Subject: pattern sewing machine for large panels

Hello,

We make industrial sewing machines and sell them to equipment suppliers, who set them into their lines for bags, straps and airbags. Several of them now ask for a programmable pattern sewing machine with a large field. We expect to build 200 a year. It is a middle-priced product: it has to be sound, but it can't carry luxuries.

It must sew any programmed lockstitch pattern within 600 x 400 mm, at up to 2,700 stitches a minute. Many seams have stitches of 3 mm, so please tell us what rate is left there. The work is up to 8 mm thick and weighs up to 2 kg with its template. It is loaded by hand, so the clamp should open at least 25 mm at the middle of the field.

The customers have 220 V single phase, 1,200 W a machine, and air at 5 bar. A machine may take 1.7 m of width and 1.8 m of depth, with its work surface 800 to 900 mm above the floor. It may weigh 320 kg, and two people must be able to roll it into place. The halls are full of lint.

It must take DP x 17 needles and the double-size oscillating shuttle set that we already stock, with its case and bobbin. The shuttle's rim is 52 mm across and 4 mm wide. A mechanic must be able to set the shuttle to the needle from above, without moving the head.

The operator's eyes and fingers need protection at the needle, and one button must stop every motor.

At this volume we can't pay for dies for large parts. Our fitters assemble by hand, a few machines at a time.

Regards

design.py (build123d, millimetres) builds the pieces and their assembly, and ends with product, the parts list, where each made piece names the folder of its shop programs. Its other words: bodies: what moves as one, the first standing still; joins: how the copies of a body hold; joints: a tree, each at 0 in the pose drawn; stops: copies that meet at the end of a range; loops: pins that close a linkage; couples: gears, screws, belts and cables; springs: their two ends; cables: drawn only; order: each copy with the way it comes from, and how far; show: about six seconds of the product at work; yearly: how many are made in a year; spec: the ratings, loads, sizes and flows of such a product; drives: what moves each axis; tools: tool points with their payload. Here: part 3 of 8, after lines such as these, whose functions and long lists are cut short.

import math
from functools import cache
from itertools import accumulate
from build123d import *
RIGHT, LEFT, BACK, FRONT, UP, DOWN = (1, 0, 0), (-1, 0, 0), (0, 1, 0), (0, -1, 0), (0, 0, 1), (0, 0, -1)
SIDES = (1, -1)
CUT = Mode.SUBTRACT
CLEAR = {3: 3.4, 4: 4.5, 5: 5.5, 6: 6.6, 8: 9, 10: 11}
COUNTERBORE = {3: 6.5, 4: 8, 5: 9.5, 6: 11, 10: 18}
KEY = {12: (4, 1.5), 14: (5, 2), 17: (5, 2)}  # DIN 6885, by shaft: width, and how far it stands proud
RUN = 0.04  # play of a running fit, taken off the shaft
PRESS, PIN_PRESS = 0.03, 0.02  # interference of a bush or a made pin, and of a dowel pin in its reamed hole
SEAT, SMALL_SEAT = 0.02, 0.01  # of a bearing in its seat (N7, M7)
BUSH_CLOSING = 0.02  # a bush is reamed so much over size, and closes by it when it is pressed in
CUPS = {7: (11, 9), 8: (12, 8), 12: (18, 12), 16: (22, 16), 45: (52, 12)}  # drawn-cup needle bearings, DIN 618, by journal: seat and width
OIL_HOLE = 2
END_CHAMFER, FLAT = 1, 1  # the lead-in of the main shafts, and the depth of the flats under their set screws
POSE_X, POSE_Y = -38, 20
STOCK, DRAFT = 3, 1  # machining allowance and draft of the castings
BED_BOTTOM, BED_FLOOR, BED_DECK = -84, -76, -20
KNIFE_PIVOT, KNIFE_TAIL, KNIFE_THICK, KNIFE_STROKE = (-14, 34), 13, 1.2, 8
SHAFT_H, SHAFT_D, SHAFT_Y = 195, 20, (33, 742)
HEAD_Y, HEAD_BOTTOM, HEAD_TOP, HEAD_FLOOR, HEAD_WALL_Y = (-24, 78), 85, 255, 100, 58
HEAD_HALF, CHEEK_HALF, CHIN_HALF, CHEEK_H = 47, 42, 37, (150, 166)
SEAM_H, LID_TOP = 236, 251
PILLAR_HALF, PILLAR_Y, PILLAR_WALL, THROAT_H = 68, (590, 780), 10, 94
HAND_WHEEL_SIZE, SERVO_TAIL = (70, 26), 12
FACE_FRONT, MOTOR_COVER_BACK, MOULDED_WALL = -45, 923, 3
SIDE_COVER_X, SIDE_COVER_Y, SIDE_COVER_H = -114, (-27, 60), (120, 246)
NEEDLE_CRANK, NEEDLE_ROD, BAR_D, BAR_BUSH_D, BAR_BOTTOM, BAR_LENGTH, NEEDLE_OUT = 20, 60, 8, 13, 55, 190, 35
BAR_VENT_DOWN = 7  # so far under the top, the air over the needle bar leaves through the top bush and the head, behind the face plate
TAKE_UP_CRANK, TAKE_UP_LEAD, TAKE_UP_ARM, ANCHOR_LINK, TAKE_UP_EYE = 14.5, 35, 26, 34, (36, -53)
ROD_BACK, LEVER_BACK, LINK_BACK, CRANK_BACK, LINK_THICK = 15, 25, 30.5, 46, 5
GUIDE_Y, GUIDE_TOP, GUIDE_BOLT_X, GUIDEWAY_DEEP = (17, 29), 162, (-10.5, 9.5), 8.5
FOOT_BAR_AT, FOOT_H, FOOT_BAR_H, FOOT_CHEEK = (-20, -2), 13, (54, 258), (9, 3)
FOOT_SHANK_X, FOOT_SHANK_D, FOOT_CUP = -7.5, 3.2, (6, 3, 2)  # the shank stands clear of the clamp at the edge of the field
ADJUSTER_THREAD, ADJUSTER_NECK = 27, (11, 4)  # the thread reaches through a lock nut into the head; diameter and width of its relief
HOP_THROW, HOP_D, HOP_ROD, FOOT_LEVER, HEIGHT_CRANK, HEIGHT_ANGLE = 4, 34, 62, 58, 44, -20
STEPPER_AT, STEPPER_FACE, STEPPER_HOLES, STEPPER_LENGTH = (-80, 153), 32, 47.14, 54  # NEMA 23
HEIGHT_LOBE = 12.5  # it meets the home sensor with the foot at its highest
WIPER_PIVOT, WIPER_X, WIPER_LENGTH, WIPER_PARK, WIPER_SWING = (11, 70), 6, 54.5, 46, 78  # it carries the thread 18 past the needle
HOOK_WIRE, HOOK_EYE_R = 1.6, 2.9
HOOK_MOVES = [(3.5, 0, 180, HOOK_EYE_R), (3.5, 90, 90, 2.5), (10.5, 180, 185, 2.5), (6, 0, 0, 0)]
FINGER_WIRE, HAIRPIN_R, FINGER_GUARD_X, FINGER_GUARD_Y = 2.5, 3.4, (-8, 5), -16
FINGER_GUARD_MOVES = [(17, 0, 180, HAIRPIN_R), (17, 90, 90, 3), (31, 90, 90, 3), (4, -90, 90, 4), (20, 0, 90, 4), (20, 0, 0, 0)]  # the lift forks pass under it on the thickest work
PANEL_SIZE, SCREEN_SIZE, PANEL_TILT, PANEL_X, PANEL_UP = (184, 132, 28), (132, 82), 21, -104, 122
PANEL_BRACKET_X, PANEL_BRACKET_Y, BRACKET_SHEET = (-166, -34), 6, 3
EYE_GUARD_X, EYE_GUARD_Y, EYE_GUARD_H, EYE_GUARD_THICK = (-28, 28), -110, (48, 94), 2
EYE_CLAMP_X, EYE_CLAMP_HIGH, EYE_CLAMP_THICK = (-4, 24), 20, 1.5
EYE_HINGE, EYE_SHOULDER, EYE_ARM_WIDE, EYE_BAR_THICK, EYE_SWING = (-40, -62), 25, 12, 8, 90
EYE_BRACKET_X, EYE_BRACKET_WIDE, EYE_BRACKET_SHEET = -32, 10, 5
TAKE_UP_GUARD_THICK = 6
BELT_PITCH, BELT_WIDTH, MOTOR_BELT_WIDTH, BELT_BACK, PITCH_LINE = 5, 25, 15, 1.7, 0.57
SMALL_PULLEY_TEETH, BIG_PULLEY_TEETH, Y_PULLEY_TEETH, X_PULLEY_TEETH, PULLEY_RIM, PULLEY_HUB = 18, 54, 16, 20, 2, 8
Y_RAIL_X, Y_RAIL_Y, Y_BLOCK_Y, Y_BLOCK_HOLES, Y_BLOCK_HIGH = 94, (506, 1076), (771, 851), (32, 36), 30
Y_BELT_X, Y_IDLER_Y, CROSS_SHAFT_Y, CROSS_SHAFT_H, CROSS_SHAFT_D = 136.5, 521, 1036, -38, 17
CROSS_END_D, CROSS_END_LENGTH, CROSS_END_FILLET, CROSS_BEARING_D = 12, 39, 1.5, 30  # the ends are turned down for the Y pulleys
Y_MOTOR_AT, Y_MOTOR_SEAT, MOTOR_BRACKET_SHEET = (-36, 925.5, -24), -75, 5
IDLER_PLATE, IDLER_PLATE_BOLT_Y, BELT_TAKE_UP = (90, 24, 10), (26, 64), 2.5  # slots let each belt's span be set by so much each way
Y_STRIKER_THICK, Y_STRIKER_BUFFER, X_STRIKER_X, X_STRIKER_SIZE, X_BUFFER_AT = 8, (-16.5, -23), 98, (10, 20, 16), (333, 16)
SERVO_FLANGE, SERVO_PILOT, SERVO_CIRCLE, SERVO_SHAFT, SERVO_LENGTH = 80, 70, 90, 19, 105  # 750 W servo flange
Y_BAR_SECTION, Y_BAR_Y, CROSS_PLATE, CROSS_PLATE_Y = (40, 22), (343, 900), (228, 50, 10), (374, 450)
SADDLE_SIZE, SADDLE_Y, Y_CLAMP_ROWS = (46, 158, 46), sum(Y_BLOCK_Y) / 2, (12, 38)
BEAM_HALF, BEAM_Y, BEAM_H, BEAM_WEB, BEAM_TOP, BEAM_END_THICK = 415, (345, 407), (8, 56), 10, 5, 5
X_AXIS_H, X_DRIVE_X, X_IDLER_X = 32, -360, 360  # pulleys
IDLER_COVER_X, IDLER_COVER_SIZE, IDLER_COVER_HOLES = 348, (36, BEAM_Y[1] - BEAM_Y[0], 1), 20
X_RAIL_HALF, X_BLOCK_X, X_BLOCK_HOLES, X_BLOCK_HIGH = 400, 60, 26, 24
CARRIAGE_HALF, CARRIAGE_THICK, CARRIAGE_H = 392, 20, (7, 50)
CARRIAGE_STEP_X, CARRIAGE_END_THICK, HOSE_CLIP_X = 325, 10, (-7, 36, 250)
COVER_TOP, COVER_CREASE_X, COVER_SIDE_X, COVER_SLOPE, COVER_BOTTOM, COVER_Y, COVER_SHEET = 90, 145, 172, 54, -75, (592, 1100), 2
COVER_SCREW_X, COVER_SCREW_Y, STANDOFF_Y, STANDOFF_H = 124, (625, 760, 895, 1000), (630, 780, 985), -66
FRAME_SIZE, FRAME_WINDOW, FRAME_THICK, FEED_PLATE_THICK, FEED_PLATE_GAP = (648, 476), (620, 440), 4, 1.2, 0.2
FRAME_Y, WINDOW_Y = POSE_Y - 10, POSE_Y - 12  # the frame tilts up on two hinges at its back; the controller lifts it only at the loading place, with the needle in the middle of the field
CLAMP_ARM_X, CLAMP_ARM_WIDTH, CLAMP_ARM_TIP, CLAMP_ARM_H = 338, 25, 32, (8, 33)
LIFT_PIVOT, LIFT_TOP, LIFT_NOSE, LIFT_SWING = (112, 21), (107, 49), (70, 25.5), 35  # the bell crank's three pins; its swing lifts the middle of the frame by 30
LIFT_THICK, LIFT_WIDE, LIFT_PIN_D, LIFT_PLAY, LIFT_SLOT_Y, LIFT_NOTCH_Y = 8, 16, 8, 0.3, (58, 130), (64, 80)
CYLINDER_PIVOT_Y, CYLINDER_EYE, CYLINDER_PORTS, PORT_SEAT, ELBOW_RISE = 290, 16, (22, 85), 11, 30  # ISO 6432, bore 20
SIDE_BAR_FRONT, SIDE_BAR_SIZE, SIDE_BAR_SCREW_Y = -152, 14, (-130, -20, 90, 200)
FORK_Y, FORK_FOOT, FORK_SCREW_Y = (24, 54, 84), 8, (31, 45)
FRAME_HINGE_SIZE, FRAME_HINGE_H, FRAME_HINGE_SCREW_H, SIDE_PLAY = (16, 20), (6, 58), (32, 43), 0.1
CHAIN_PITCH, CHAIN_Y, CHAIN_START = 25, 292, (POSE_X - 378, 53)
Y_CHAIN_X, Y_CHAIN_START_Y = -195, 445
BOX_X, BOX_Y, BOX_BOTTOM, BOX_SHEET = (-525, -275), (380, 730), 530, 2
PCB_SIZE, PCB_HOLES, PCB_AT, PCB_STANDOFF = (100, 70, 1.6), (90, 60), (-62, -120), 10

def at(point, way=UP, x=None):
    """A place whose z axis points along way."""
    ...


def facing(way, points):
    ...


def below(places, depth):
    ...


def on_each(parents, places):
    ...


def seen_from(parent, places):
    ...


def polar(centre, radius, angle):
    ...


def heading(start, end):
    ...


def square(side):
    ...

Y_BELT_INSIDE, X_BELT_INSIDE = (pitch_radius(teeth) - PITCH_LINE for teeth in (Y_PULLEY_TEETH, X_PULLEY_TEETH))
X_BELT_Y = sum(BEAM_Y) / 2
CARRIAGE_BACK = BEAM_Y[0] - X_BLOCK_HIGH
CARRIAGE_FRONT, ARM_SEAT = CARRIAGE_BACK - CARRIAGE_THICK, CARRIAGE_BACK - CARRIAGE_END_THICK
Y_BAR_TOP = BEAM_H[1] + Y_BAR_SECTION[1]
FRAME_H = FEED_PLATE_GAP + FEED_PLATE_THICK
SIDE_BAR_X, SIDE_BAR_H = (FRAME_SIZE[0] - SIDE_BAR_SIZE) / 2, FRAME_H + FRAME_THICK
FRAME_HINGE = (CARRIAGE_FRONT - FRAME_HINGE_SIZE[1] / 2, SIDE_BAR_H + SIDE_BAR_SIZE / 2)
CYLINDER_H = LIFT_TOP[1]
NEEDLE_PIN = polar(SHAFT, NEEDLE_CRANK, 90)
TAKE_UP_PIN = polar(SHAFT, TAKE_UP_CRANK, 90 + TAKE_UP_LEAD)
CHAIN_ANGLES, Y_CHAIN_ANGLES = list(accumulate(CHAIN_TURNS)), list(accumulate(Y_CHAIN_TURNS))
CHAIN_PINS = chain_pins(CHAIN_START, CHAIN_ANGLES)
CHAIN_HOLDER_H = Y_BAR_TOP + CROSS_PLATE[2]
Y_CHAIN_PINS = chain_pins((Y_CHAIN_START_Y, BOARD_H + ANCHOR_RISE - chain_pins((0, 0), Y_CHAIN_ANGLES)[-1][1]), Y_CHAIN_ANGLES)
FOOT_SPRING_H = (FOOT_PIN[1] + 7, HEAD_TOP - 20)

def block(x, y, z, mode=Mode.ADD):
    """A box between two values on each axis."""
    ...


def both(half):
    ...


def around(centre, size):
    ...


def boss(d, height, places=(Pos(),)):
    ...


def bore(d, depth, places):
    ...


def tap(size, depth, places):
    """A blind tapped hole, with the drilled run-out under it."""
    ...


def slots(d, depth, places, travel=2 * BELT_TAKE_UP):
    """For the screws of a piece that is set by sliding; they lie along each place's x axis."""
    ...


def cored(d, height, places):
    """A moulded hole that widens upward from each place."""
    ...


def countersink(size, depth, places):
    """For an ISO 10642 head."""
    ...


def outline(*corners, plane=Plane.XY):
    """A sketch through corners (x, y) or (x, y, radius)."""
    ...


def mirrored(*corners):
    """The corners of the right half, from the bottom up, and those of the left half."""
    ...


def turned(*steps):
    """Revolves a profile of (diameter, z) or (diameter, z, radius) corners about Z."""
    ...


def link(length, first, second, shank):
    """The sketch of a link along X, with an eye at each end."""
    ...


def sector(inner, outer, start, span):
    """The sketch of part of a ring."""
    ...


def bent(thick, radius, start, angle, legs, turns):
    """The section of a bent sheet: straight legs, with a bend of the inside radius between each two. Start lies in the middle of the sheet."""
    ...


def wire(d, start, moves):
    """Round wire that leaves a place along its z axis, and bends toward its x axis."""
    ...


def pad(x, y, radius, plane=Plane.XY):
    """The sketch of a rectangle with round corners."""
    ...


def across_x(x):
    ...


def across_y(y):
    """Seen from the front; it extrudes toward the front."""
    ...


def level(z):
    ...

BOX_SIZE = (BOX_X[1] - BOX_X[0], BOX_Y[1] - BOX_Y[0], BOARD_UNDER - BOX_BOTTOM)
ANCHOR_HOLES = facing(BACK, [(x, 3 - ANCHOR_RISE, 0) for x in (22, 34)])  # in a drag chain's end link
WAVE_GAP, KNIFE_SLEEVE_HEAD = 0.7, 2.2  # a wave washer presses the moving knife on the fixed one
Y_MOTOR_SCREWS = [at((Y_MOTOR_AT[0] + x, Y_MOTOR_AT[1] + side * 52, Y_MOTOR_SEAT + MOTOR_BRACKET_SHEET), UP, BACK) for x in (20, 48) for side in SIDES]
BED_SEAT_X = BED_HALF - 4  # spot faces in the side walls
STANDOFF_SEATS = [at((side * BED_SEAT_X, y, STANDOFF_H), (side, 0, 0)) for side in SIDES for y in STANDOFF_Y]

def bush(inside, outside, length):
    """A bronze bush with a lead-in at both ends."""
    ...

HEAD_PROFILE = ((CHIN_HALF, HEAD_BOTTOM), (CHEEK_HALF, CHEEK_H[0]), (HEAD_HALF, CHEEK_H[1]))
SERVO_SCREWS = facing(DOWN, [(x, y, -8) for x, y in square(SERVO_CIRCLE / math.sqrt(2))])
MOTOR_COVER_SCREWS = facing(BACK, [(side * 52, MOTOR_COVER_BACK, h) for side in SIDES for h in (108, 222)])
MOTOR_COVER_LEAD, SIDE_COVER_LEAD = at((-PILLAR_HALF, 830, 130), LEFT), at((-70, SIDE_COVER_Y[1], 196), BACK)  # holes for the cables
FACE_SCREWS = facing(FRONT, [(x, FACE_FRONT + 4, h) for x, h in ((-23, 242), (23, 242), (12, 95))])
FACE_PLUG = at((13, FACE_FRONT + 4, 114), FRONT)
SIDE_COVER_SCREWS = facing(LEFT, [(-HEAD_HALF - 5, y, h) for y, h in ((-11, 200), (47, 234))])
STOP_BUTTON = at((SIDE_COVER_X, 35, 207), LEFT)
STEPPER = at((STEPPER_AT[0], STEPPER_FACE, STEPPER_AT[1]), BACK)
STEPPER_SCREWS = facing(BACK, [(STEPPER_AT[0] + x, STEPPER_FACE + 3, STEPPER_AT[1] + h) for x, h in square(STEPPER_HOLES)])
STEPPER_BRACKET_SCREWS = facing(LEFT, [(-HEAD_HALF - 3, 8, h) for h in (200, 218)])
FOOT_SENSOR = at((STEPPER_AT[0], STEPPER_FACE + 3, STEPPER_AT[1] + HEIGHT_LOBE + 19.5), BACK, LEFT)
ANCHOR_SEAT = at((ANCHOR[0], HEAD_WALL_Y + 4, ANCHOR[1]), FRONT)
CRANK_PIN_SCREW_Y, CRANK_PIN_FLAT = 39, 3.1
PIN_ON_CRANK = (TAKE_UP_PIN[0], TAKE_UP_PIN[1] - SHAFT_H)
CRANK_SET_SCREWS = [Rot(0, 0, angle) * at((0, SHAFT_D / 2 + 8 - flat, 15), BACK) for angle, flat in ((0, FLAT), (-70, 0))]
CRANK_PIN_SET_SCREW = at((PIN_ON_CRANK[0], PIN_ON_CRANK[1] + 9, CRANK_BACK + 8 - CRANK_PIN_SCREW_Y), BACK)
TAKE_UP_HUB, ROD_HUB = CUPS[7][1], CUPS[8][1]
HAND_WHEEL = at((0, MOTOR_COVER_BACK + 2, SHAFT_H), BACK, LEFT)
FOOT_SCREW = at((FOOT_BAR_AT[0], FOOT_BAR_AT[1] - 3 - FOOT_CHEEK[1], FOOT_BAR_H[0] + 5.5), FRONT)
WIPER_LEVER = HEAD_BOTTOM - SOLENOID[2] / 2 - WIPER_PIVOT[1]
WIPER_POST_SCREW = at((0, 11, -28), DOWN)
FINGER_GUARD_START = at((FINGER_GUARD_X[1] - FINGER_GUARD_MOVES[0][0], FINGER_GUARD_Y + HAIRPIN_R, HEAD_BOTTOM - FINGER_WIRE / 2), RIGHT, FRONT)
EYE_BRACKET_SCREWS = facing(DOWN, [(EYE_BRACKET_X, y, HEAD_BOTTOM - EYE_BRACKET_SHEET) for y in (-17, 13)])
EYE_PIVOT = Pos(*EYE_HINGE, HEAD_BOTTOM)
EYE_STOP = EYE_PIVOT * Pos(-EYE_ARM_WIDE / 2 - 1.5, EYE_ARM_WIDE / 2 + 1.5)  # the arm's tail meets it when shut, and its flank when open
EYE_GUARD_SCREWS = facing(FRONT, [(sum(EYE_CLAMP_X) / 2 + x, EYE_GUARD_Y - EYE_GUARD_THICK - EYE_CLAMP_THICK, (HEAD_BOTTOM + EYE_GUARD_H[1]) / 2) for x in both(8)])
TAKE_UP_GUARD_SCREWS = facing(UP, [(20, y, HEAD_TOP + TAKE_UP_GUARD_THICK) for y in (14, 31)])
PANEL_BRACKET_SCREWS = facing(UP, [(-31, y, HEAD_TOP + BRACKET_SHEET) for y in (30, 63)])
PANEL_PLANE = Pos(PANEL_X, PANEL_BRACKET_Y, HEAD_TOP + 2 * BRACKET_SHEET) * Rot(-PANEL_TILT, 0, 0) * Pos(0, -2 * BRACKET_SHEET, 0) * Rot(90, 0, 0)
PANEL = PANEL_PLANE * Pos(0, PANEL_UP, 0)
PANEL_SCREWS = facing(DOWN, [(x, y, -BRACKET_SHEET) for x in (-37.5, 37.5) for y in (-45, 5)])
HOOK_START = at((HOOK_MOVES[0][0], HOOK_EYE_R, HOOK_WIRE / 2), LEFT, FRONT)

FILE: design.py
def make_crank():
    front = CRANK_BACK + 8 - (LEVER_BACK - LINK_THICK + TAKE_UP_HUB) - 0.3
    with BuildPart() as crank:
        boss(HOP_D - 2 * RUN, 8, [Pos(0, HOP_THROW)])
        with BuildSketch(level(8)) as web:
            Circle(17)
            with Locations((0, HOP_THROW)):
                Circle(18)
            with Locations(PIN_ON_CRANK):
                Circle(9)
            add(sector(0, 29, 210, 120))
            fillet([v for v in web.vertices() if abs(math.hypot(v.X, v.Y) - 17) < 1e-6 and -10 < v.Y < -8], 5.5)
        extrude(amount=14)
        boss(12, front - 22, [Pos(*PIN_ON_CRANK, 22)])
        bore(SHAFT_D + 0.02, front, [Pos(0, 0, front)])
        bore(7.02, front - 9, [Pos(*PIN_ON_CRANK, front)])
        bore(6, 15, below(CRANK_SET_SCREWS, -6))
        bore(4, 9, below([CRANK_PIN_SET_SCREW], -1))
    return crank.part


def make_crank_spacer():
    with BuildPart() as spacer:
        turned((SHAFT_D + 0.1, 0), (26, 0), (26, 4), (46, 4), (46, 6), (SHAFT_D + 0.1, 6))
    return spacer.part


def make_crank_pin():
    outer = (NEEDLE_PIN[0] - TAKE_UP_PIN[0], NEEDLE_PIN[1] - TAKE_UP_PIN[1])
    with BuildPart() as pin:  # its inner step carries the take-up, its outer step the needle rod
        boss(7, 23.5)
        block(both(4), (CRANK_PIN_FLAT, 4), (0, 8), CUT)  # the set screw's flat clocks it
        with BuildSketch(level(23.5)):
            SlotCenterPoint((outer[0] / 2, outer[1] / 2), outer, 12)
        extrude(amount=4.3)
        boss(8, ROD_HUB + 0.3, [Pos(*outer, 27.8)])
    return pin.part


def make_needle_rod():
    with BuildPart() as rod:
        extrude(link(NEEDLE_ROD, 17, 12, 6), 6)
        boss(17, ROD_HUB)
        bore(CUPS[8][0] - SEAT, ROD_HUB, [Pos(0, 0, ROD_HUB)])
        bore(6, 6, [Pos(NEEDLE_ROD, 0, 6)])
    return rod.part


def take_up_casting():
    knee = (TAKE_UP_ARM, 0)
    blade, reach = Location(knee, heading(knee, TAKE_UP_EYE)) * Pos(0, 0, LINK_THICK / 2), math.dist(knee, TAKE_UP_EYE)
    with BuildPart() as lever:
        extrude(link(TAKE_UP_ARM, 15, 11, 7), LINK_THICK)
        boss(15, TAKE_UP_HUB, [Pos(0, 0, LINK_THICK - TAKE_UP_HUB)])
        bore(CUPS[7][0] - 1.5, TAKE_UP_HUB, [Pos(0, 0, LINK_THICK)])  # cored
        loft([blade * pad(both(3.5), both(2.2), 1.5, across_x(2)), blade * pad(both(1.7), both(1.1), 0.8, across_x(reach - 1))])
        with BuildPart(blade * Pos(reach, 0, 0)) as eye:
            Cylinder(4, 3.6)
            fillet(eye.edges().filter_by(GeomType.CIRCLE), 0.3)
    return lever.part


def make_take_up():
    with BuildPart() as lever:
        add(take_up_casting())
        bore(CUPS[7][0] - SEAT, TAKE_UP_HUB, [Pos(0, 0, LINK_THICK)])
        bore(5 - PIN_PRESS, LINK_THICK, [Pos(TAKE_UP_ARM, 0, LINK_THICK)])
        bore(2.5, LINK_THICK, [Pos(*TAKE_UP_EYE, LINK_THICK)])
    return lever.part


def make_anchor_link():
    with BuildPart() as part:
        extrude(link(ANCHOR_LINK, 13, 10, 6), LINK_THICK)
        bore(8, LINK_THICK, [Pos(0, 0, LINK_THICK)])
        bore(5.03, LINK_THICK, [Pos(ANCHOR_LINK, 0, LINK_THICK)])
        bore(OIL_HOLE, 7, facing(BACK, [(x, 7, LINK_THICK / 2) for x in (0, ANCHOR_LINK)]))
    return part.part


def make_anchor_stud():
    reach = ANCHOR_SEAT.position.Y - LINK_BACK - 0.1
    with BuildPart() as stud:
        turned((CLEAR[5], 0), (11.4, 0), (12, 0.3), (12, reach), (8 - RUN, reach), (8 - RUN, reach + LINK_THICK + 0.2), (CLEAR[5], reach + LINK_THICK + 0.2))
    return stud.part


def make_bar_clamp():
    with BuildPart() as clamp:
        turned((0, 0), (4.4, 0), (5 + PIN_PRESS, 0.5), (5 + PIN_PRESS, 9.3), (6 - RUN, 9.3), (6 - RUN, 15.7), (14, 15.7), (14, 33), (13, 33.5), (0, 33.5))
        bore(BAR_D + 0.02, 16, [at((0, 8, 24.5), BACK)])
        bore(5, 7, [Pos(0, 0, 33.5)])
    return clamp.part


def make_slide_block():
    with BuildPart() as slide:
        block(both(5 - RUN), both(5), (0, 9.8))
        bore(5, 9.8, [Pos(0, 0, 9.8)])
    return slide.part


def make_bar_guide():
    thick, high, foot = GUIDE_Y[1] - GUIDE_Y[0], GUIDE_TOP - HEAD_FLOOR, FOOT_BAR_AT[0]
    with BuildPart() as guide:  # keeps the needle bar and the foot bar from turning
        block((foot - 9, 14), (0, high), (0, thick))
        extrude(pad(both(5), (7, high + 5), 3, level(thick)), -GUIDEWAY_DEEP, mode=CUT)
        extrude(pad(around(foot, 8), (16, high + 5), 3.5), thick, mode=CUT)
        tap(4, 11, facing(FRONT, [(x, 0, thick / 2) for x in GUIDE_BOLT_X]))
    return guide.part


def make_needle_bar():
    with BuildPart() as bar:
        boss(BAR_D, BAR_LENGTH)
        bore(2.05, 9, [at((0, 0, 0), DOWN)])  # needle DP x 17, shank 2.0
        bore(3, 4, [at((BAR_D / 2, 0, 4.5), RIGHT)])
    return bar.part


def make_bar_bush():
    return bush(BAR_D + RUN + BUSH_CLOSING, BAR_BUSH_D, 20)


def make_top_bush():
    inside = BAR_D + RUN + BUSH_CLOSING
    with BuildPart() as part:
        turned((inside, 0), (11, 0), (11, 50), (BAR_BUSH_D + PRESS, 51), (BAR_BUSH_D + PRESS, 70), (inside, 70))
        bore(OIL_HOLE, 6, [at((0, 6, 45), BACK), at((0, -7, 70 - BAR_VENT_DOWN), FRONT)])
    return part.part


def make_foot_bar():
    with BuildPart() as bar:
        boss(BAR_D, FOOT_BAR_H[1] - FOOT_BAR_H[0])
        block(both(4), (-4, -3), (0, 12), CUT)
        bore(4, BAR_D, [at((0, -4, FOOT_SCREW.position.Z - FOOT_BAR_H[0]), FRONT)])
    return bar.part


def make_foot_bracket():
    reach = 40.8 - FOOT_BAR_AT[1]
    with BuildPart() as bracket:
        with BuildSketch(level(-7)) as plan:
            Circle(7.5)
            Rectangle(8 - 2 * RUN, reach, align=(Align.CENTER, Align.MIN))
            fillet([v for v in plan.vertices() if 0 < v.Y < 10 and abs(v.X) > 1], 3.5)
        extrude(amount=14)
        bore(BAR_D + 0.02, 14, [Pos(0, 0, 7)])
        bore(4, 6, [at((0, -7.5, 0), FRONT)])
        bore(4 - PIN_PRESS, 10, [at((0, reach, 0), BACK)])
    return bracket.part


def make_foot_spring():
    with BuildPart() as spring:
        boss(11.5, FOOT_SPRING_H[1] - FOOT_SPRING_H[0])
        bore(9.5, FOOT_SPRING_H[1] - FOOT_SPRING_H[0], [at((0, 0, 0), DOWN)])
    return spring.part


def make_foot_adjuster():
    neck, knob = ADJUSTER_NECK[0], ADJUSTER_THREAD + ADJUSTER_NECK[1]
    with BuildPart() as screw:  # M14
        turned((BAR_D + 0.1, 0), (11, 0), (14, 1.5), (14, ADJUSTER_THREAD), (neck, ADJUSTER_THREAD), (neck, knob), (17, knob), (17, 52), (15, 53), (0, 53), (0, 42), (BAR_D + 0.1, 42))
    return screw.part


def foot_casting():
    (x, y), (wide, thick), (cup, _, sole), end = FOOT_BAR_AT, FOOT_CHEEK, FOOT_CUP, FOOT_BAR_H[0]
    with BuildPart() as foot:
        extrude(pad(around(x, wide), (end - 4, end + 11), 1, across_y(y - 3)), thick, dir=FRONT)  # the cheek lies on the bar's flat
        extrude(pad(around(x, wide), (end - 4, end), 1, across_y(y - 3)), 7.5, dir=BACK)  # and the shoulder under its end
        wire(FOOT_SHANK_D, at((x, 0, end - 2), RIGHT, DOWN), [(FOOT_SHANK_X - x - 4, 0, 90, 4), (end - 7 - FOOT_H, 0, 0, 0)])
        with BuildSketch(level(FOOT_H + 0.4)):
            SlotCenterPoint((FOOT_SHANK_X / 2, 0), (0, 0), FOOT_SHANK_D + 0.4)
        extrude(amount=sole - 0.6)
        turned((0, FOOT_H), (cup, FOOT_H, 0.3), (cup, FOOT_H + sole), (0, FOOT_H + sole))
    return foot.part


def make_foot():
    with BuildPart() as foot:
        add(foot_casting())
        bore(FOOT_CUP[1], FOOT_CUP[2], [Pos(0, 0, FOOT_H + FOOT_CUP[2])])
        bore(CLEAR[4], FOOT_CHEEK[1], [FOOT_SCREW])
    return foot.part


def make_finger_guard():
    with BuildPart() as guard:  # two screws pinch its hairpin to the chin
        wire(FINGER_WIRE, FINGER_GUARD_START, FINGER_GUARD_MOVES)
    return guard.part


def make_foot_lever():
    with BuildPart() as lever:
        with BuildSketch():
            SlotCenterPoint((FOOT_LEVER / 2, 0), (FOOT_LEVER, 0), 11)
            SlotCenterPoint((23, 0), (31, 0), 4.05, mode=CUT)
        extrude(amount=LINK_THICK)
        bore(5.03, LINK_THICK, [Pos(0, 0, LINK_THICK)])
        bore(5 - PIN_PRESS, LINK_THICK, [Pos(FOOT_LEVER, 0, LINK_THICK)])
    return lever.part


def make_hop_rod():
    with BuildPart() as rod:
        extrude(link(HOP_ROD, HOP_D + 8, 11, 7), 7.6)
        bore(HOP_D, 7.6, [Pos(0, 0, 7.6)])
        bore(5.03, 7.6, [Pos(HOP_ROD, 0, 7.6)])
        bore(OIL_HOLE, 5, [at((-HOP_D / 2 - 4, 0, 3.8), LEFT)])
    return rod.part


def make_height_crank():
    with BuildPart() as crank:
        with BuildSketch() as plan:
            add(link(HEIGHT_CRANK, 18, 11, 8))
            SlotCenterPoint((0, 2.75 - HEIGHT_LOBE / 2), (0, 5.5 - HEIGHT_LOBE), 11)
            fillet([v for v in plan.vertices() if abs(math.hypot(v.X, v.Y) - 9) < 1e-6 and v.Y < -7], 4.5)
        extrude(amount=LINK_THICK)
        boss(18, 12.5)
        bore(8.02, 12.5, [Pos(0, 0, 12.5)])
        bore(5 - PIN_PRESS, LINK_THICK, [Pos(HEIGHT_CRANK, 0, LINK_THICK)])
        bore(4, 7, [at((-9, 0, 8.5), LEFT)])
    return crank.part


def make_stepper_bracket():
    (x, h), thick, edge = STEPPER_AT, 3, -HEAD_HALF - 6
    with BuildPart() as bracket:
        plate = outline((x - 29, h - 29, 3), (x + 29, h - 29, 3), (x + 29, h + 30), (edge - 2, h + 34), (edge - 2, 192), (edge, 192), (edge, 226), (edge - 16, 226, 3), (edge - 16, h + 40, 3),
                        (x - 12, h + 40, 3), (x - 12, h + 29, 3), (x - 29, h + 29, 3), plane=across_y(STEPPER_FACE))
        extrude(plate, thick, dir=BACK)
        extrude(level(192) * bent(thick, thick, (edge - 1, STEPPER_FACE + thick / 2), 0, [1, 27], [-90]), 34)
        bore(38.4, thick, [STEPPER * Pos(0, 0, thick)])
        countersink(4, thick, STEPPER_SCREWS)  # the height crank swings over them
        bore(CLEAR[4], thick, STEPPER_BRACKET_SCREWS)
        bore(4, thick, [FOOT_SENSOR])
    return bracket.part


def make_wiper():
    thick, reach = KNIFE_THICK, WIPER_LENGTH - 2 * KNIFE_THICK
    tail, lever = 90 + WIPER_SWING / 2 - WIPER_PARK, WIPER_LEVER / math.cos(math.radians(WIPER_SWING / 2))
    with BuildPart() as wiper:
        with BuildSketch():
            Circle(6.5)
            Polygon((-4, 0), (-3, 6 - reach), (-3, -reach), (3, -reach), (3, 6 - reach), (4, 0), align=None)
            SlotCenterPoint(polar((0, 0), lever / 2, tail), (0, 0), 7.4)
            with Locations(polar((0, 0), (WIPER_LEVER + lever) / 2, tail)):
                SlotCenterToCenter(lever - WIPER_LEVER + 0.4, 3.2, rotation=tail, mode=CUT)
        extrude(amount=thick)
        extrude(across_x(-3) * bent(thick, thick, (1 - reach, thick / 2), 180, [1, WIPER_X + 0.6], [90]), 6, dir=RIGHT)
        extrude(outline((-3, -WIPER_X - 1.4), (-1, -WIPER_X), (-3, 1.4 - WIPER_X), plane=across_y(-reach)), 3 * thick, dir=FRONT, mode=CUT)  # this notch takes the thread
        bore(6, thick, [Pos(0, 0, thick)])
    return wiper.part


def make_wiper_post():
    with BuildPart() as post:
        block(both(6), (-4, 18), (-28, 0))
        bore(CLEAR[4], 28, [WIPER_POST_SCREW])
        bore(3, 12, [at((6, 0, WIPER_PIVOT[1] - HEAD_BOTTOM), RIGHT)])
    return post.part


def face_plate_form(inset):
    """The outside of the moulding, or the room that lies so far inside it."""
    depth = HEAD_Y[0] - FACE_FRONT - 4
    plans = [(mirrored((CHIN_HALF, HEAD_BOTTOM, 9), (*HEAD_PROFILE[1], 30), (*HEAD_PROFILE[2], 30), (HEAD_HALF, HEAD_TOP, 11)), HEAD_Y[0], 7),
             (mirrored((CHEEK_HALF - 2, CHEEK_H[0] + 6, 18), (HEAD_HALF - 2, CHEEK_H[1] + 24, 60), (HEAD_HALF - 2, HEAD_TOP - 2, 12)), HEAD_Y[0] - 4, 8)]
    with BuildPart() as form:
        for corners, y, edge in plans:
            with BuildSketch(across_y(y)) as plan:
                add(outline(*corners))
                offset(amount=-inset)
            with BuildPart() as layer:
                extrude(plan.sketch, depth - inset, taper=DRAFT)
                fillet(layer.faces().sort_by(Axis.Y)[0].edges(), edge - inset)
    return form.part


def make_face_plate():
    depth = HEAD_Y[0] - FACE_FRONT - 4
    with BuildPart() as plate:
        add(face_plate_form(0))
        add(face_plate_form(MOULDED_WALL), mode=CUT)
        with BuildPart():
            with Locations(*below(FACE_SCREWS, depth)):
                Cone(4.5, 5, depth + 3, align=(Align.CENTER, Align.CENTER, Align.MIN))
            add(face_plate_form(0), mode=Mode.INTERSECT)
        cored(CLEAR[4], depth, below(FACE_SCREWS, depth))
        cored(COUNTERBORE[4], 5, FACE_SCREWS)
        bore(8, 5, [FACE_PLUG])
    return plate.part


def side_cover_form(inset):
    """The outside of the moulding, or the room that lies so far inside it."""
    inner = lambda span: (span[0] + inset, span[1] - inset)
    with BuildPart() as form:
        extrude(pad(inner(SIDE_COVER_Y), inner(SIDE_COVER_H), 6.5 - inset, across_x(-HEAD_HALF)), SIDE_COVER_X + HEAD_HALF + inset, taper=DRAFT)
        fillet(form.faces().sort_by(Axis.X)[0].edges(), 4 - inset)
    return form.part


def side_cover_moulding():
    wall, depth, (front, back), low = 2.5, -HEAD_HALF - SIDE_COVER_X, SIDE_COVER_Y, SIDE_COVER_H[0]
    with BuildPart() as cover:
        add(side_cover_form(0))
        add(side_cover_form(wall), mode=CUT)
        with Locations(*below(SIDE_COVER_SCREWS, 5)):
            Cone(5.5, 6.2, depth - 1, align=(Align.CENTER, Align.CENTER, Align.MIN))
        cored(COUNTERBORE[4], depth, SIDE_COVER_SCREWS)
        bore(CLEAR[4], 5, SIDE_COVER_SCREWS)
        extrude(pad((front - 5, front + 8), (low - 5, low + 27), 1, across_x(-HEAD_HALF)), -22, taper=DRAFT, mode=CUT)
        extrude(pad((32, 50), (low - 5, low + 5), 1, across_x(-HEAD_HALF)), -16, taper=DRAFT, mode=CUT)  # for the foot lever
        bore(22.3, wall, [STOP_BUTTON])
    return cover.part


def make_side_cover():
    with BuildPart() as cover:
        add(side_cover_moulding())
        bore(18, 5, [SIDE_COVER_LEAD])
    return cover.part

def motor_cover_form(inset):
    """The outside of the moulding, or the room that lies so far inside it."""
    with BuildPart() as form:
        with BuildSketch(at((0, PILLAR_Y[1], 0), BACK, LEFT)):
            add(outline(*mirrored((PILLAR_HALF, THROAT_H, 9), (PILLAR_HALF, LID_TOP - 6, 14), (0, LID_TOP + 1, 300))))
            offset(amount=-inset)
        extrude(amount=MOTOR_COVER_BACK - PILLAR_Y[1] - inset, taper=DRAFT)
        fillet(form.faces().sort_by(Axis.Y)[-1].edges(), 5 - inset)
    return form.part


def motor_cover_moulding():
    with BuildPart() as cover:
        add(motor_cover_form(0))
        add(motor_cover_form(MOULDED_WALL), mode=CUT)
        bore(CLEAR[4], MOULDED_WALL, MOTOR_COVER_SCREWS)
        for k in range(6):  # vents
            extrude(pad(both(36), around(120 + 11 * k, 5), 2, across_y(MOTOR_COVER_BACK)), MOULDED_WALL, mode=CUT)
        bore(SERVO_TAIL + 2, MOULDED_WALL, below([HAND_WHEEL], 2))
    return cover.part


def make_motor_cover():
    with BuildPart() as cover:
        add(motor_cover_moulding())
        bore(22, 2 * MOULDED_WALL, [MOTOR_COVER_LEAD])
    return cover.part


def take_up_guard_casting():
    thick, top = TAKE_UP_GUARD_THICK, HEAD_TOP + TAKE_UP_GUARD_THICK
    with BuildPart() as guard:
        with BuildSketch(across_y(30)):
            add(outline((14, HEAD_TOP), (30, HEAD_TOP), (66, HEAD_TOP + 6, 17), (69, 186, 26), (HEAD_HALF + 0.5, 166), (HEAD_HALF + 4.5, 161.5), (69 + thick, 183.5, 26 + thick), (66 + thick, top + 7, 17 + thick), (30, top), (14, top)))
        extrude(amount=15)
        block((14, 26), (9, 36), (HEAD_TOP, top))
    return guard.part


def make_take_up_guard():
    with BuildPart() as guard:
        add(take_up_guard_casting())
        bore(CLEAR[3], TAKE_UP_GUARD_THICK, TAKE_UP_GUARD_SCREWS)
    return guard.part


def make_panel_bracket():
    (left, right), thick = PANEL_BRACKET_X, BRACKET_SHEET
    with BuildPart() as bracket:
        section = bent(thick, thick, (PANEL_BRACKET_Y + 64, HEAD_TOP + thick / 2), 180, [64, PANEL_UP + 14], [-90 - PANEL_TILT])
        extrude(across_x(left) * section, right - left, dir=RIGHT)
        extrude(pad((right - 10, right + 11), (PANEL_BRACKET_Y + 14, PANEL_BRACKET_Y + 64), 3, level(HEAD_TOP)), thick)
        bore(CLEAR[4], thick, PANEL_BRACKET_SCREWS + on_each([PANEL], PANEL_SCREWS))
        with BuildSketch(Plane(PANEL_PLANE)):
            with Locations((-48, 34), (56, 34)):
                SlotOverall(30, 6, rotation=90)
        extrude(amount=-thick, mode=CUT)
    return bracket.part


def make_eye_guard():
    with BuildPart() as guard:
        extrude(pad(EYE_GUARD_X, EYE_GUARD_H, 5, across_y(EYE_GUARD_Y)), EYE_GUARD_THICK)
        bore(CLEAR[3], EYE_GUARD_THICK, below(EYE_GUARD_SCREWS, EYE_CLAMP_THICK))
    return guard.part


def make_eye_clamp():
    with BuildPart() as clamp:
        extrude(pad(EYE_CLAMP_X, (EYE_GUARD_H[1] - EYE_CLAMP_HIGH, EYE_GUARD_H[1]), 2, across_y(EYE_GUARD_Y - EYE_GUARD_THICK)), EYE_CLAMP_THICK)
        bore(CLEAR[3], EYE_CLAMP_THICK, EYE_GUARD_SCREWS)
    return clamp.part


def make_eye_arm():
    (left, right), tail, end = around(EYE_HINGE[0], EYE_ARM_WIDE), EYE_HINGE[1] + 10, EYE_CLAMP_X[1]
    front, back, low, top = EYE_GUARD_Y, EYE_GUARD_Y + EYE_BAR_THICK, EYE_GUARD_H[1], HEAD_BOTTOM + EYE_SHOULDER - WAVE_GAP
    with BuildPart() as arm:  # it swings the guard out to the left for threading
        extrude(outline((left, tail, 2), (left, front, 3), (end, front), (end, back), (right, back, 5), (right, tail, 2), plane=level(HEAD_BOTTOM)), top - HEAD_BOTTOM, dir=UP)
        extrude(outline((front - 1, low), (front + 16, low, 6), (tail - 20, top), (front - 1, top), plane=across_x(left)), end - left, dir=RIGHT, mode=CUT)
        bore(6 + RUN, EYE_SHOULDER, below([EYE_PIVOT], -EYE_SHOULDER))
        bore(3, EYE_BAR_THICK, below(EYE_GUARD_SCREWS, EYE_GUARD_THICK + EYE_CLAMP_THICK))
    return arm.part


def make_eye_bracket():
    (x, y), (left, right), back = EYE_HINGE, around(EYE_BRACKET_X, EYE_BRACKET_WIDE), EYE_BRACKET_SCREWS[1].position.Y + 6
    with BuildPart() as bracket:
        plan = outline((right, back, 4), (left, back, 4), (left, y + 28, 8), (x - 13, y + 12, 4), (x - 13, y - 8, 6), (x + 7, y - 8, 6), (right, y + 22, 8), plane=level(HEAD_BOTTOM))
        extrude(plan, EYE_BRACKET_SHEET, dir=DOWN)
        bore(CLEAR[4], EYE_BRACKET_SHEET, EYE_BRACKET_SCREWS)
        bore(5, EYE_BRACKET_SHEET, [EYE_PIVOT])
        bore(3 - PIN_PRESS, EYE_BRACKET_SHEET, [EYE_STOP])
    return bracket.part


def make_thread_pin():
    with BuildPart() as pin:
        boss(6, 43, [Pos(0, 0, -9)])
        bore(2, 6, facing(RIGHT, [(3, 0, z) for z in (18, 28)]))
    return pin.part


def make_guide_pin():
    with BuildPart() as pin:
        turned((0, -7), (3.8, -7), (5, -6.4), (5, -2), (3.8, -2), (3.8, 0), (8, 0), (8, 2), (5, 2), (5, 19), (4, 20), (0, 20))  # M5
        bore(2, 6, [at((3, 0, 15), RIGHT)])
    return pin.part


def make_thread_hook():
    with BuildPart() as hook:
        wire(HOOK_WIRE, HOOK_START, HOOK_MOVES)
    return hook.part


def make_guide_plate():
    with BuildPart() as plate:
        extrude(across_y(-9) * bent(1.5, 1.5, (-8, 0.75), 0, [14, 14], [90]), 18, dir=BACK)
        bore(CLEAR[4], 1.5, [Pos(-2, 0, 1.5)])
        bore(2.5, 1.5, facing(RIGHT, [(9, y, 12) for y in (-5, 0, 5)]))
    return plate.part


# ---------------------------------------------------------------- X and Y feed, clamp, rear covers and control box

Y_BLOCKS = [Pos(side * Y_RAIL_X, y, BED_DECK) for side in SIDES for y in Y_BLOCK_Y]
Y_BLOCK_TAPS = facing(UP, [(a * Y_BLOCK_HOLES[0] / 2, b * Y_BLOCK_HOLES[1] / 2, Y_BLOCK_HIGH) for a in SIDES for b in SIDES])
SADDLES = [Pos(side * Y_RAIL_X, SADDLE_Y, BED_DECK + Y_BLOCK_HIGH) * Rot(0, 0, 90 - 90 * side) for side in SIDES]
SADDLE_GRIP, X_BLOCK_GRIP, Y_BLOCK_THREAD, X_BLOCK_THREAD = 11, 6.5, 6, 4  # the screws end short of the floor of the blocks' threads
SADDLE_SCREWS = below(on_each(Y_BLOCKS, Y_BLOCK_TAPS), -SADDLE_GRIP)
SADDLE_FRONT, SADDLE_BACK = around(SADDLE_Y, SADDLE_SIZE[1])
SADDLE_H, STRIKER_FRONT = BED_DECK + Y_BLOCK_HIGH, SADDLE_FRONT - Y_STRIKER_THICK
Y_STRIKERS = [at((Y_RAIL_X, SADDLE_FRONT, SADDLE_H), FRONT), at((-Y_RAIL_X, STRIKER_FRONT, SADDLE_H), BACK, LEFT)]
STRIKER_HOLES = [(side * 14, 7.5) for side in SIDES]
Y_STRIKER_SCREWS = facing(FRONT, [(side * Y_RAIL_X + x, STRIKER_FRONT, SADDLE_H + h) for side in SIDES for x, h in STRIKER_HOLES])
Y_BUFFERS = (facing(FRONT, [(side * (Y_RAIL_X + Y_STRIKER_BUFFER[0]), STRIKER_FRONT, SADDLE_H + Y_STRIKER_BUFFER[1]) for side in SIDES])
             + facing(BACK, [(side * Y_RAIL_X, SADDLE_BACK, SADDLE_H + STRIKER_HOLES[0][1]) for side in SIDES]))
Y_BARS = [Pos(side * Y_RAIL_X, 0, BEAM_H[1]) for side in SIDES]
Y_BAR_BOLTS = facing(UP, [(0, SADDLE_Y + y, 15) for y in (-50, 0, 50)])
BEAM_BOLTS = facing(UP, [(side * 11, y, 16) for side in SIDES for y in (BEAM_Y[0] + BEAM_WEB / 2, BEAM_Y[1] - BEAM_WEB / 2)])
CROSS_PLATES = [Pos(0, y, Y_BAR_TOP) for y in CROSS_PLATE_Y]
CROSS_PLATE_SCREWS = facing(UP, [(side * Y_RAIL_X + x, y, 4.8) for side in SIDES for x, y in square(20)])
Y_CLAMP_SCREWS = facing(RIGHT, [(SADDLE_SIZE[0] / 2 + 8, side * 11, h) for side in SIDES for h in Y_CLAMP_ROWS])
JAW_WIDE, Y_JAW_SIZE, X_JAW_SIZE = 39, (40, 5), (72, 7)  # length and thickness
JAW_GROOVE, Y_JAW_GROOVES, X_JAW_GROOVES = (3.4, 2.2), 7, 14  # HTD 5M: width and depth, and how many; each end of the X belt has seven
Y_JAW_HOLES, X_JAW_HOLES = ([Pos(side * 16, y) for side in SIDES for y in rows] for rows in ((13, -13), (28, 0, -28)))
Y_JAW = at((Y_BELT_X - Y_RAIL_X, 0, CROSS_SHAFT_H + Y_BELT_INSIDE - 0.05 - SADDLE_H), DOWN)  # on a saddle
X_JAW = Pos(0, X_BELT_Y, X_AXIS_H - X_BELT_INSIDE + 0.05) * Rot(0, 0, 90)
TONGUE_H = CARRIAGE_H[0] - 4
X_JAW_SCREWS = on_each(on_each([X_JAW], X_JAW_HOLES), [at((0, 0, TONGUE_H - X_JAW.position.Z), DOWN)])
Y_MOTOR = at(Y_MOTOR_AT, LEFT)
Y_PULLEY_X = Y_MOTOR_AT[0] - MOTOR_BRACKET_SHEET - 2 - PULLEY_HUB - PULLEY_RIM - MOTOR_BELT_WIDTH / 2
SMALL_PULLEY = at((Y_PULLEY_X, *Y_MOTOR_AT[1:]), LEFT)
BIG_PULLEY = at((Y_PULLEY_X, CROSS_SHAFT_Y, CROSS_SHAFT_H), LEFT)
Y_PULLEYS = [at((side * Y_BELT_X, CROSS_SHAFT_Y, CROSS_SHAFT_H), (side, 0, 0)) for side in SIDES]
Y_IDLERS = [at((side * Y_BELT_X, Y_IDLER_Y, CROSS_SHAFT_H), (side, 0, 0)) for side in SIDES]
IDLER_WIDTH, CROSS_SHAFT_HALF, PULLEY_SPACER = 41.6, 151, 8
IDLER_REACH = Y_BELT_X - BED_SEAT_X - IDLER_PLATE[2] + IDLER_WIDTH / 2 + 0.6
KEY_LENGTH, KEY_X = 20, {CROSS_SHAFT_D: [Y_PULLEY_X], CROSS_END_D: [Y_BELT_X, -Y_BELT_X]}
SHAFT_KEYS = {d: [at((x, CROSS_SHAFT_Y + d / 2 + KEY[d][1] - KEY[d][0], CROSS_SHAFT_H), BACK) for x in KEY_X[d]] for d in KEY_X}
CROSS_END = [(CROSS_END_D - 2 * END_CHAMFER, 0), (CROSS_END_D, END_CHAMFER), (CROSS_END_D, CROSS_END_LENGTH, CROSS_END_FILLET), (CROSS_SHAFT_D - 1, CROSS_END_LENGTH), (CROSS_SHAFT_D, CROSS_END_LENGTH + 0.5)]
CROSS_SHAFT = at((-CROSS_SHAFT_HALF, CROSS_SHAFT_Y, CROSS_SHAFT_H), RIGHT)
BELT_GUARD_GLAND = at((-10, 1030, BED_BOTTOM - COVER_SHEET), DOWN)
X_RAIL = at((0, BEAM_Y[0], X_AXIS_H), FRONT) * Rot(0, 0, 90)
X_RAIL_SCREWS = facing(UP, [(0, 60 * k - 390, 9.7) for k in range(14)])
X_BLOCKS = [Pos(side * X_BLOCK_X, 0, 0) * X_RAIL for side in SIDES]
X_BLOCK_TAPS = facing(UP, [(x, y, X_BLOCK_HIGH) for x, y in square(X_BLOCK_HOLES)])
X_BLOCK_SCREWS = below(on_each(X_BLOCKS, X_BLOCK_TAPS), -X_BLOCK_GRIP)
X_PULLEY, X_IDLER = (at((x, X_BELT_Y, X_AXIS_H), FRONT) for x in (X_DRIVE_X, X_IDLER_X))
X_MOTOR_PLATE = at((X_DRIVE_X, BEAM_Y[1] + 10, X_AXIS_H), FRONT)
X_MOTOR_TAPS = facing(UP, [(*polar((0, 0), 26, angle), 0) for angle in (45, 135, 225, 315)])  # planetary gearbox 60: pilot 40, PCD 52
X_PLATE_SCREWS = facing(DOWN, [(a * 40, b * 14, 0) for a in SIDES for b in SIDES])
X_BUFFERS = [at((side * BEAM_HALF, *X_BUFFER_AT), (-side, 0, 0)) for side in SIDES]
X_STRIKERS = [at((side * X_STRIKER_X, CARRIAGE_BACK, X_BUFFER_AT[1]), FRONT) for side in SIDES]
X_STRIKER_SCREWS = below(X_STRIKERS, -14)
X_SENSORS = [Pos(x, BEAM_Y[0] + BEAM_WEB / 2, BEAM_H[1]) for x in (135, 200)]
IDLER_COVER = Pos(IDLER_COVER_X, X_BELT_Y, BEAM_H[1])
IDLER_COVER_SCREWS = facing(UP, [(a * IDLER_COVER_HOLES / 2, b * (IDLER_COVER_SIZE[1] - BEAM_WEB) / 2, IDLER_COVER_SIZE[2]) for a in SIDES for b in SIDES])
X_FLAG_X, X_FLAG_SHEET = (-172, -102), 2  # it covers the first sensor from 63 before the right end on, the second 2 past that end
X_FLAG_SCREWS = facing(UP, [(sum(X_FLAG_X) / 2 + side * 20, ARM_SEAT + 5, CARRIAGE_H[1] + X_FLAG_SHEET) for side in SIDES])
BEAM_ENDS = facing(RIGHT, [(x, 0, 0) for x in (BEAM_HALF, -BEAM_HALF - BEAM_END_THICK)])
BEAM_END_HOLES = [(X_BELT_Y + 26, X_AXIS_H), (X_BELT_Y - 26, X_AXIS_H - 14)]
BEAM_END_SCREWS = [at((side * (BEAM_HALF + BEAM_END_THICK), *hole), (side, 0, 0)) for side in SIDES for hole in BEAM_END_HOLES]
TONGUE_SCREWS = facing(DOWN, [(side * 18, CARRIAGE_FRONT + y, TONGUE_H) for side in SIDES for y in (5, 15)])
TONGUE_DOWELS = facing(DOWN, [(side * 29, CARRIAGE_FRONT + CARRIAGE_THICK / 2, TONGUE_H) for side in SIDES])
CLAMP_ARMS = [Pos(side * CLAMP_ARM_X, 0, 0) for side in SIDES]
CLAMP_ARM_BOLTS = facing(BACK, [(0, ARM_SEAT + 3.5, h) for h in (17, 32)])
END_BLOCK_X, END_BLOCK_THICK = CHAIN_START[0] - POSE_X, 32
END_BLOCK_SCREWS = facing(FRONT, [(0, ARM_SEAT - END_BLOCK_THICK, h) for h in (15, 27)])
END_BLOCKS = [Pos(-side * END_BLOCK_X, 0, 0) for side in SIDES]
FEED_TAB_X = (105, 150)
FEED_PLATE_SCREWS = facing(FRONT, [(side * x, CARRIAGE_FRONT - FEED_PLATE_THICK, 18) for side in SIDES for x in (115, 140)])
VALVE = at((222, CARRIAGE_FRONT, 27), FRONT)
VALVE_SCREWS = facing(UP, [(x, 0, 26) for x in (-44, -14)])
AIR_TEE = Pos(88, CARRIAGE_BACK - 7, CARRIAGE_H[1])
HOSE_CLIPS = [at((x, CARRIAGE_FRONT + 2, CARRIAGE_H[1]), DOWN, LEFT) for x in HOSE_CLIP_X]
LIFT_CRANKS = [at((side * CLAMP_ARM_X - LIFT_THICK / 2, *LIFT_PIVOT), RIGHT) for side in SIDES]
CYLINDERS = [at((side * CLAMP_ARM_X, CYLINDER_PIVOT_Y, CYLINDER_H), FRONT, (side, 0, 0)) for side in SIDES]
PORT_TAPS = facing(RIGHT, [(PORT_SEAT, 0, z) for z in CYLINDER_PORTS])
AIR_ELBOWS = [at((side * (CLAMP_ARM_X + PORT_SEAT), CYLINDER_PIVOT_Y - port, CYLINDER_H), (side, 0, 0), (0, *polar((0, 0), 1, ELBOW_RISE))) for side in SIDES for port in CYLINDER_PORTS]
CYLINDER_REACH = CYLINDER_PIVOT_Y - LIFT_TOP[0]
LIFTED_TOP = polar(LIFT_PIVOT, math.dist(LIFT_PIVOT, LIFT_TOP), heading(LIFT_PIVOT, LIFT_TOP) - LIFT_SWING)
CLAMP_STROKE = round(CYLINDER_REACH - math.dist((CYLINDER_PIVOT_Y, CYLINDER_H), LIFTED_TOP), 1)  # the piston bottoms with the frame up; the rest of its stroke is left for clamping
SIDE_BARS = [Pos(side * SIDE_BAR_X, 0, SIDE_BAR_H) for side in SIDES]
SIDE_BAR_SCREWS = facing(UP, [(0, y, 8.2) for y in SIDE_BAR_SCREW_Y])
FORK_H = SIDE_BAR_H + SIDE_BAR_SIZE
LIFT_FORKS = below(SIDE_BARS, -SIDE_BAR_SIZE)
FORK_SCREWS = facing(UP, [(0, y, FORK_FOOT) for y in FORK_SCREW_Y])
FRAME_HINGE_X = SIDE_BAR_X - SIDE_BAR_SIZE / 2 - SIDE_PLAY - FRAME_HINGE_SIZE[0] / 2
FRAME_HINGES = [Pos(side * FRAME_HINGE_X, FRAME_HINGE[0], 0) for side in SIDES]
FRAME_HINGE_SEATS = [at((0, -FRAME_HINGE_SIZE[1] / 2, h), FRONT, UP) for h in FRAME_HINGE_SCREW_H]
REAR_BAR = Pos(0, WINDOW_Y + FRAME_WINDOW[1] / 2 + 9, FRAME_H + FRAME_THICK)
REAR_BAR_SCREWS = facing(UP, [(x, 0, 4.2) for x in (-280, -95, 95, 280)])
CHAIN_LINKS = [at((x, CHAIN_Y, h), FRONT) * Rot(0, 0, angle) for (x, h), angle in zip(CHAIN_PINS, CHAIN_ANGLES)]
CHAIN_ANCHOR = at((CHAIN_PINS[-1][0], CHAIN_Y, CHAIN_PINS[-1][1]), FRONT)
CHAIN_ANCHOR_SCREWS = on_each([CHAIN_ANCHOR], ANCHOR_HOLES)
CHAIN_HOLDER_SCREWS = facing(UP, [(-70, CROSS_PLATE_Y[0] + side * 12, CHAIN_HOLDER_H + 3) for side in SIDES])
Y_CHAIN_LINKS = [at((Y_CHAIN_X, *pin), RIGHT) * Rot(0, 0, angle) for pin, angle in zip(Y_CHAIN_PINS, Y_CHAIN_ANGLES)]
Y_CHAIN_BRACKET = Y_CHAIN_LINKS[0]
Y_BRACKET_SCREWS = facing(BACK, [(Y_CHAIN_X + side * 19, BEAM_Y[1] + 3, Y_CHAIN_PINS[0][1]) for side in SIDES])
COVER_SCREWS = facing(UP, [(side * COVER_SCREW_X, y, COVER_TOP + COVER_SHEET) for side in SIDES for y in COVER_SCREW_Y])
STANDOFF_SCREWS = below(STANDOFF_SEATS, BED_SEAT_X - COVER_SIDE_X)
BOX_PANELS = [at((side * BOX_SIZE[0] / 2, 0, 0), (side, 0, 0), (0, side, 0)) for side in SIDES]
BOX_PANEL_SCREWS = facing(UP, [(x, 17, BOX_SHEET) for x in (-140, 0, 140)])
PCB = Pos(*PCB_AT, BOX_SHEET + PCB_STANDOFF)
PCB_SUPPLY, PCB_STOP, PCB_COVER, PCB_INPUTS = (-38, 0), (-42, 19.5), (-42, -19.5), (0, -26)  # plugs
PCB_OUTPUTS = [(13 * k - 31, 27) for k in range(6)]  # knife valve, wiper, clamp down, clamp up, contactor, tension release
PCB_SCREWS = facing(UP, [(a * PCB_HOLES[0] / 2, b * PCB_HOLES[1] / 2, PCB_SIZE[2]) for a in SIDES for b in SIDES])
BOX_FAN = at((60, BOX_SHEET - BOX_SIZE[1] / 2, 140), BACK)
FAN_SCREWS = facing(UP, [(x, y, 15) for x, y in square(50)])
BOX_GROMMET = at((80, BOX_SIZE[1] / 2, 150), BACK)
BOX_GLAND = at((-10, -BOX_SIZE[1] / 2, 140), FRONT)
BOX_INLET = at((-62, -BOX_SIZE[1] / 2, 100), FRONT)
BOX_SOCKET = at((-10, -BOX_SIZE[1] / 2, 100), FRONT)
BOX_USB = at((38, -BOX_SIZE[1] / 2, 60), FRONT)  # the controller's service socket
INLET_SCREWS = facing(UP, [(side * 20, 0, 3) for side in SIDES])
EARTH_SCREW = Pos(-105, -40, BOX_SHEET)
MODULES = {  # size, and places on the box's floor
    "Servo drive": ((48, 126, 140), [(-88, 90), (-32, 90), (24, 90)]),
    "Stepper drive": ((30, 96, 75), [(88, 100)]),
    "Power supply": ((40, 96, 95), [(88, -25)]),
    "Controller": ((44, 126, 100), [(24, -85)]),
    "Contactor": ((44, 50, 70), [(88, -128)]),
    "Mains filter": ((44, 50, 32), [(-55, -35)]),
}
MODULE_PLACES = {name: [Pos(x, y, BOX_SHEET) for x, y in places] for name, (_, places) in MODULES.items()}
MODULE_SCREWS = [place * Pos(0, side * (MODULES[name][0][1] / 2 + 5), 2) for name in MODULES for place in MODULE_PLACES[name] for side in SIDES]
BOX_M4 = below(on_each(BOX_PANELS, BOX_PANEL_SCREWS) + MODULE_SCREWS, 2) + below(on_each([BOX_FAN], FAN_SCREWS), 15) + [EARTH_SCREW]
BOX_M3 = below(on_each([PCB], PCB_SCREWS), PCB_SIZE[2] + PCB_STANDOFF) + below(on_each([BOX_INLET], INLET_SCREWS), 3)


def make_cross_shaft():
    length = 2 * CROSS_SHAFT_HALF
    with BuildPart() as shaft:
        turned((0, 0), *CROSS_END, *[(d, length - z, *radius) for d, z, *radius in reversed(CROSS_END)], (0, length))
        for d, keys in SHAFT_KEYS.items():
            with BuildSketch(*[Plane(key) for key in seen_from(CROSS_SHAFT, keys)]):
                SlotOverall(KEY_LENGTH + 0.2, KEY[d][0])
            extrude(amount=KEY[d][0], mode=CUT)
    return shaft.part


def make_pulley_spacer():
    with BuildPart() as spacer:
        turned((CROSS_SHAFT_D + 0.1, 0), (20, 0), (20, PULLEY_SPACER), (CROSS_SHAFT_D + 0.1, PULLEY_SPACER))
    return spacer.part


def make_motor_bracket():
    (x, y, h), thick = Y_MOTOR_AT, MOTOR_BRACKET_SHEET
    with BuildPart() as bracket:
        section = bent(thick, thick, (x + 57, Y_MOTOR_SEAT + thick / 2), 180, [57 - thick, h + 42 - Y_MOTOR_SEAT - 2 * thick], [-90])
        extrude(across_y(y - 64) * section, 128, dir=BACK)
        slots(CLEAR[6], thick, Y_MOTOR_SCREWS)
        bore(SERVO_PILOT + 0.4, thick, [Y_MOTOR * Pos(0, 0, thick)])
        bore(5, thick, below(on_each([Y_MOTOR], SERVO_SCREWS), 8))
    return bracket.part
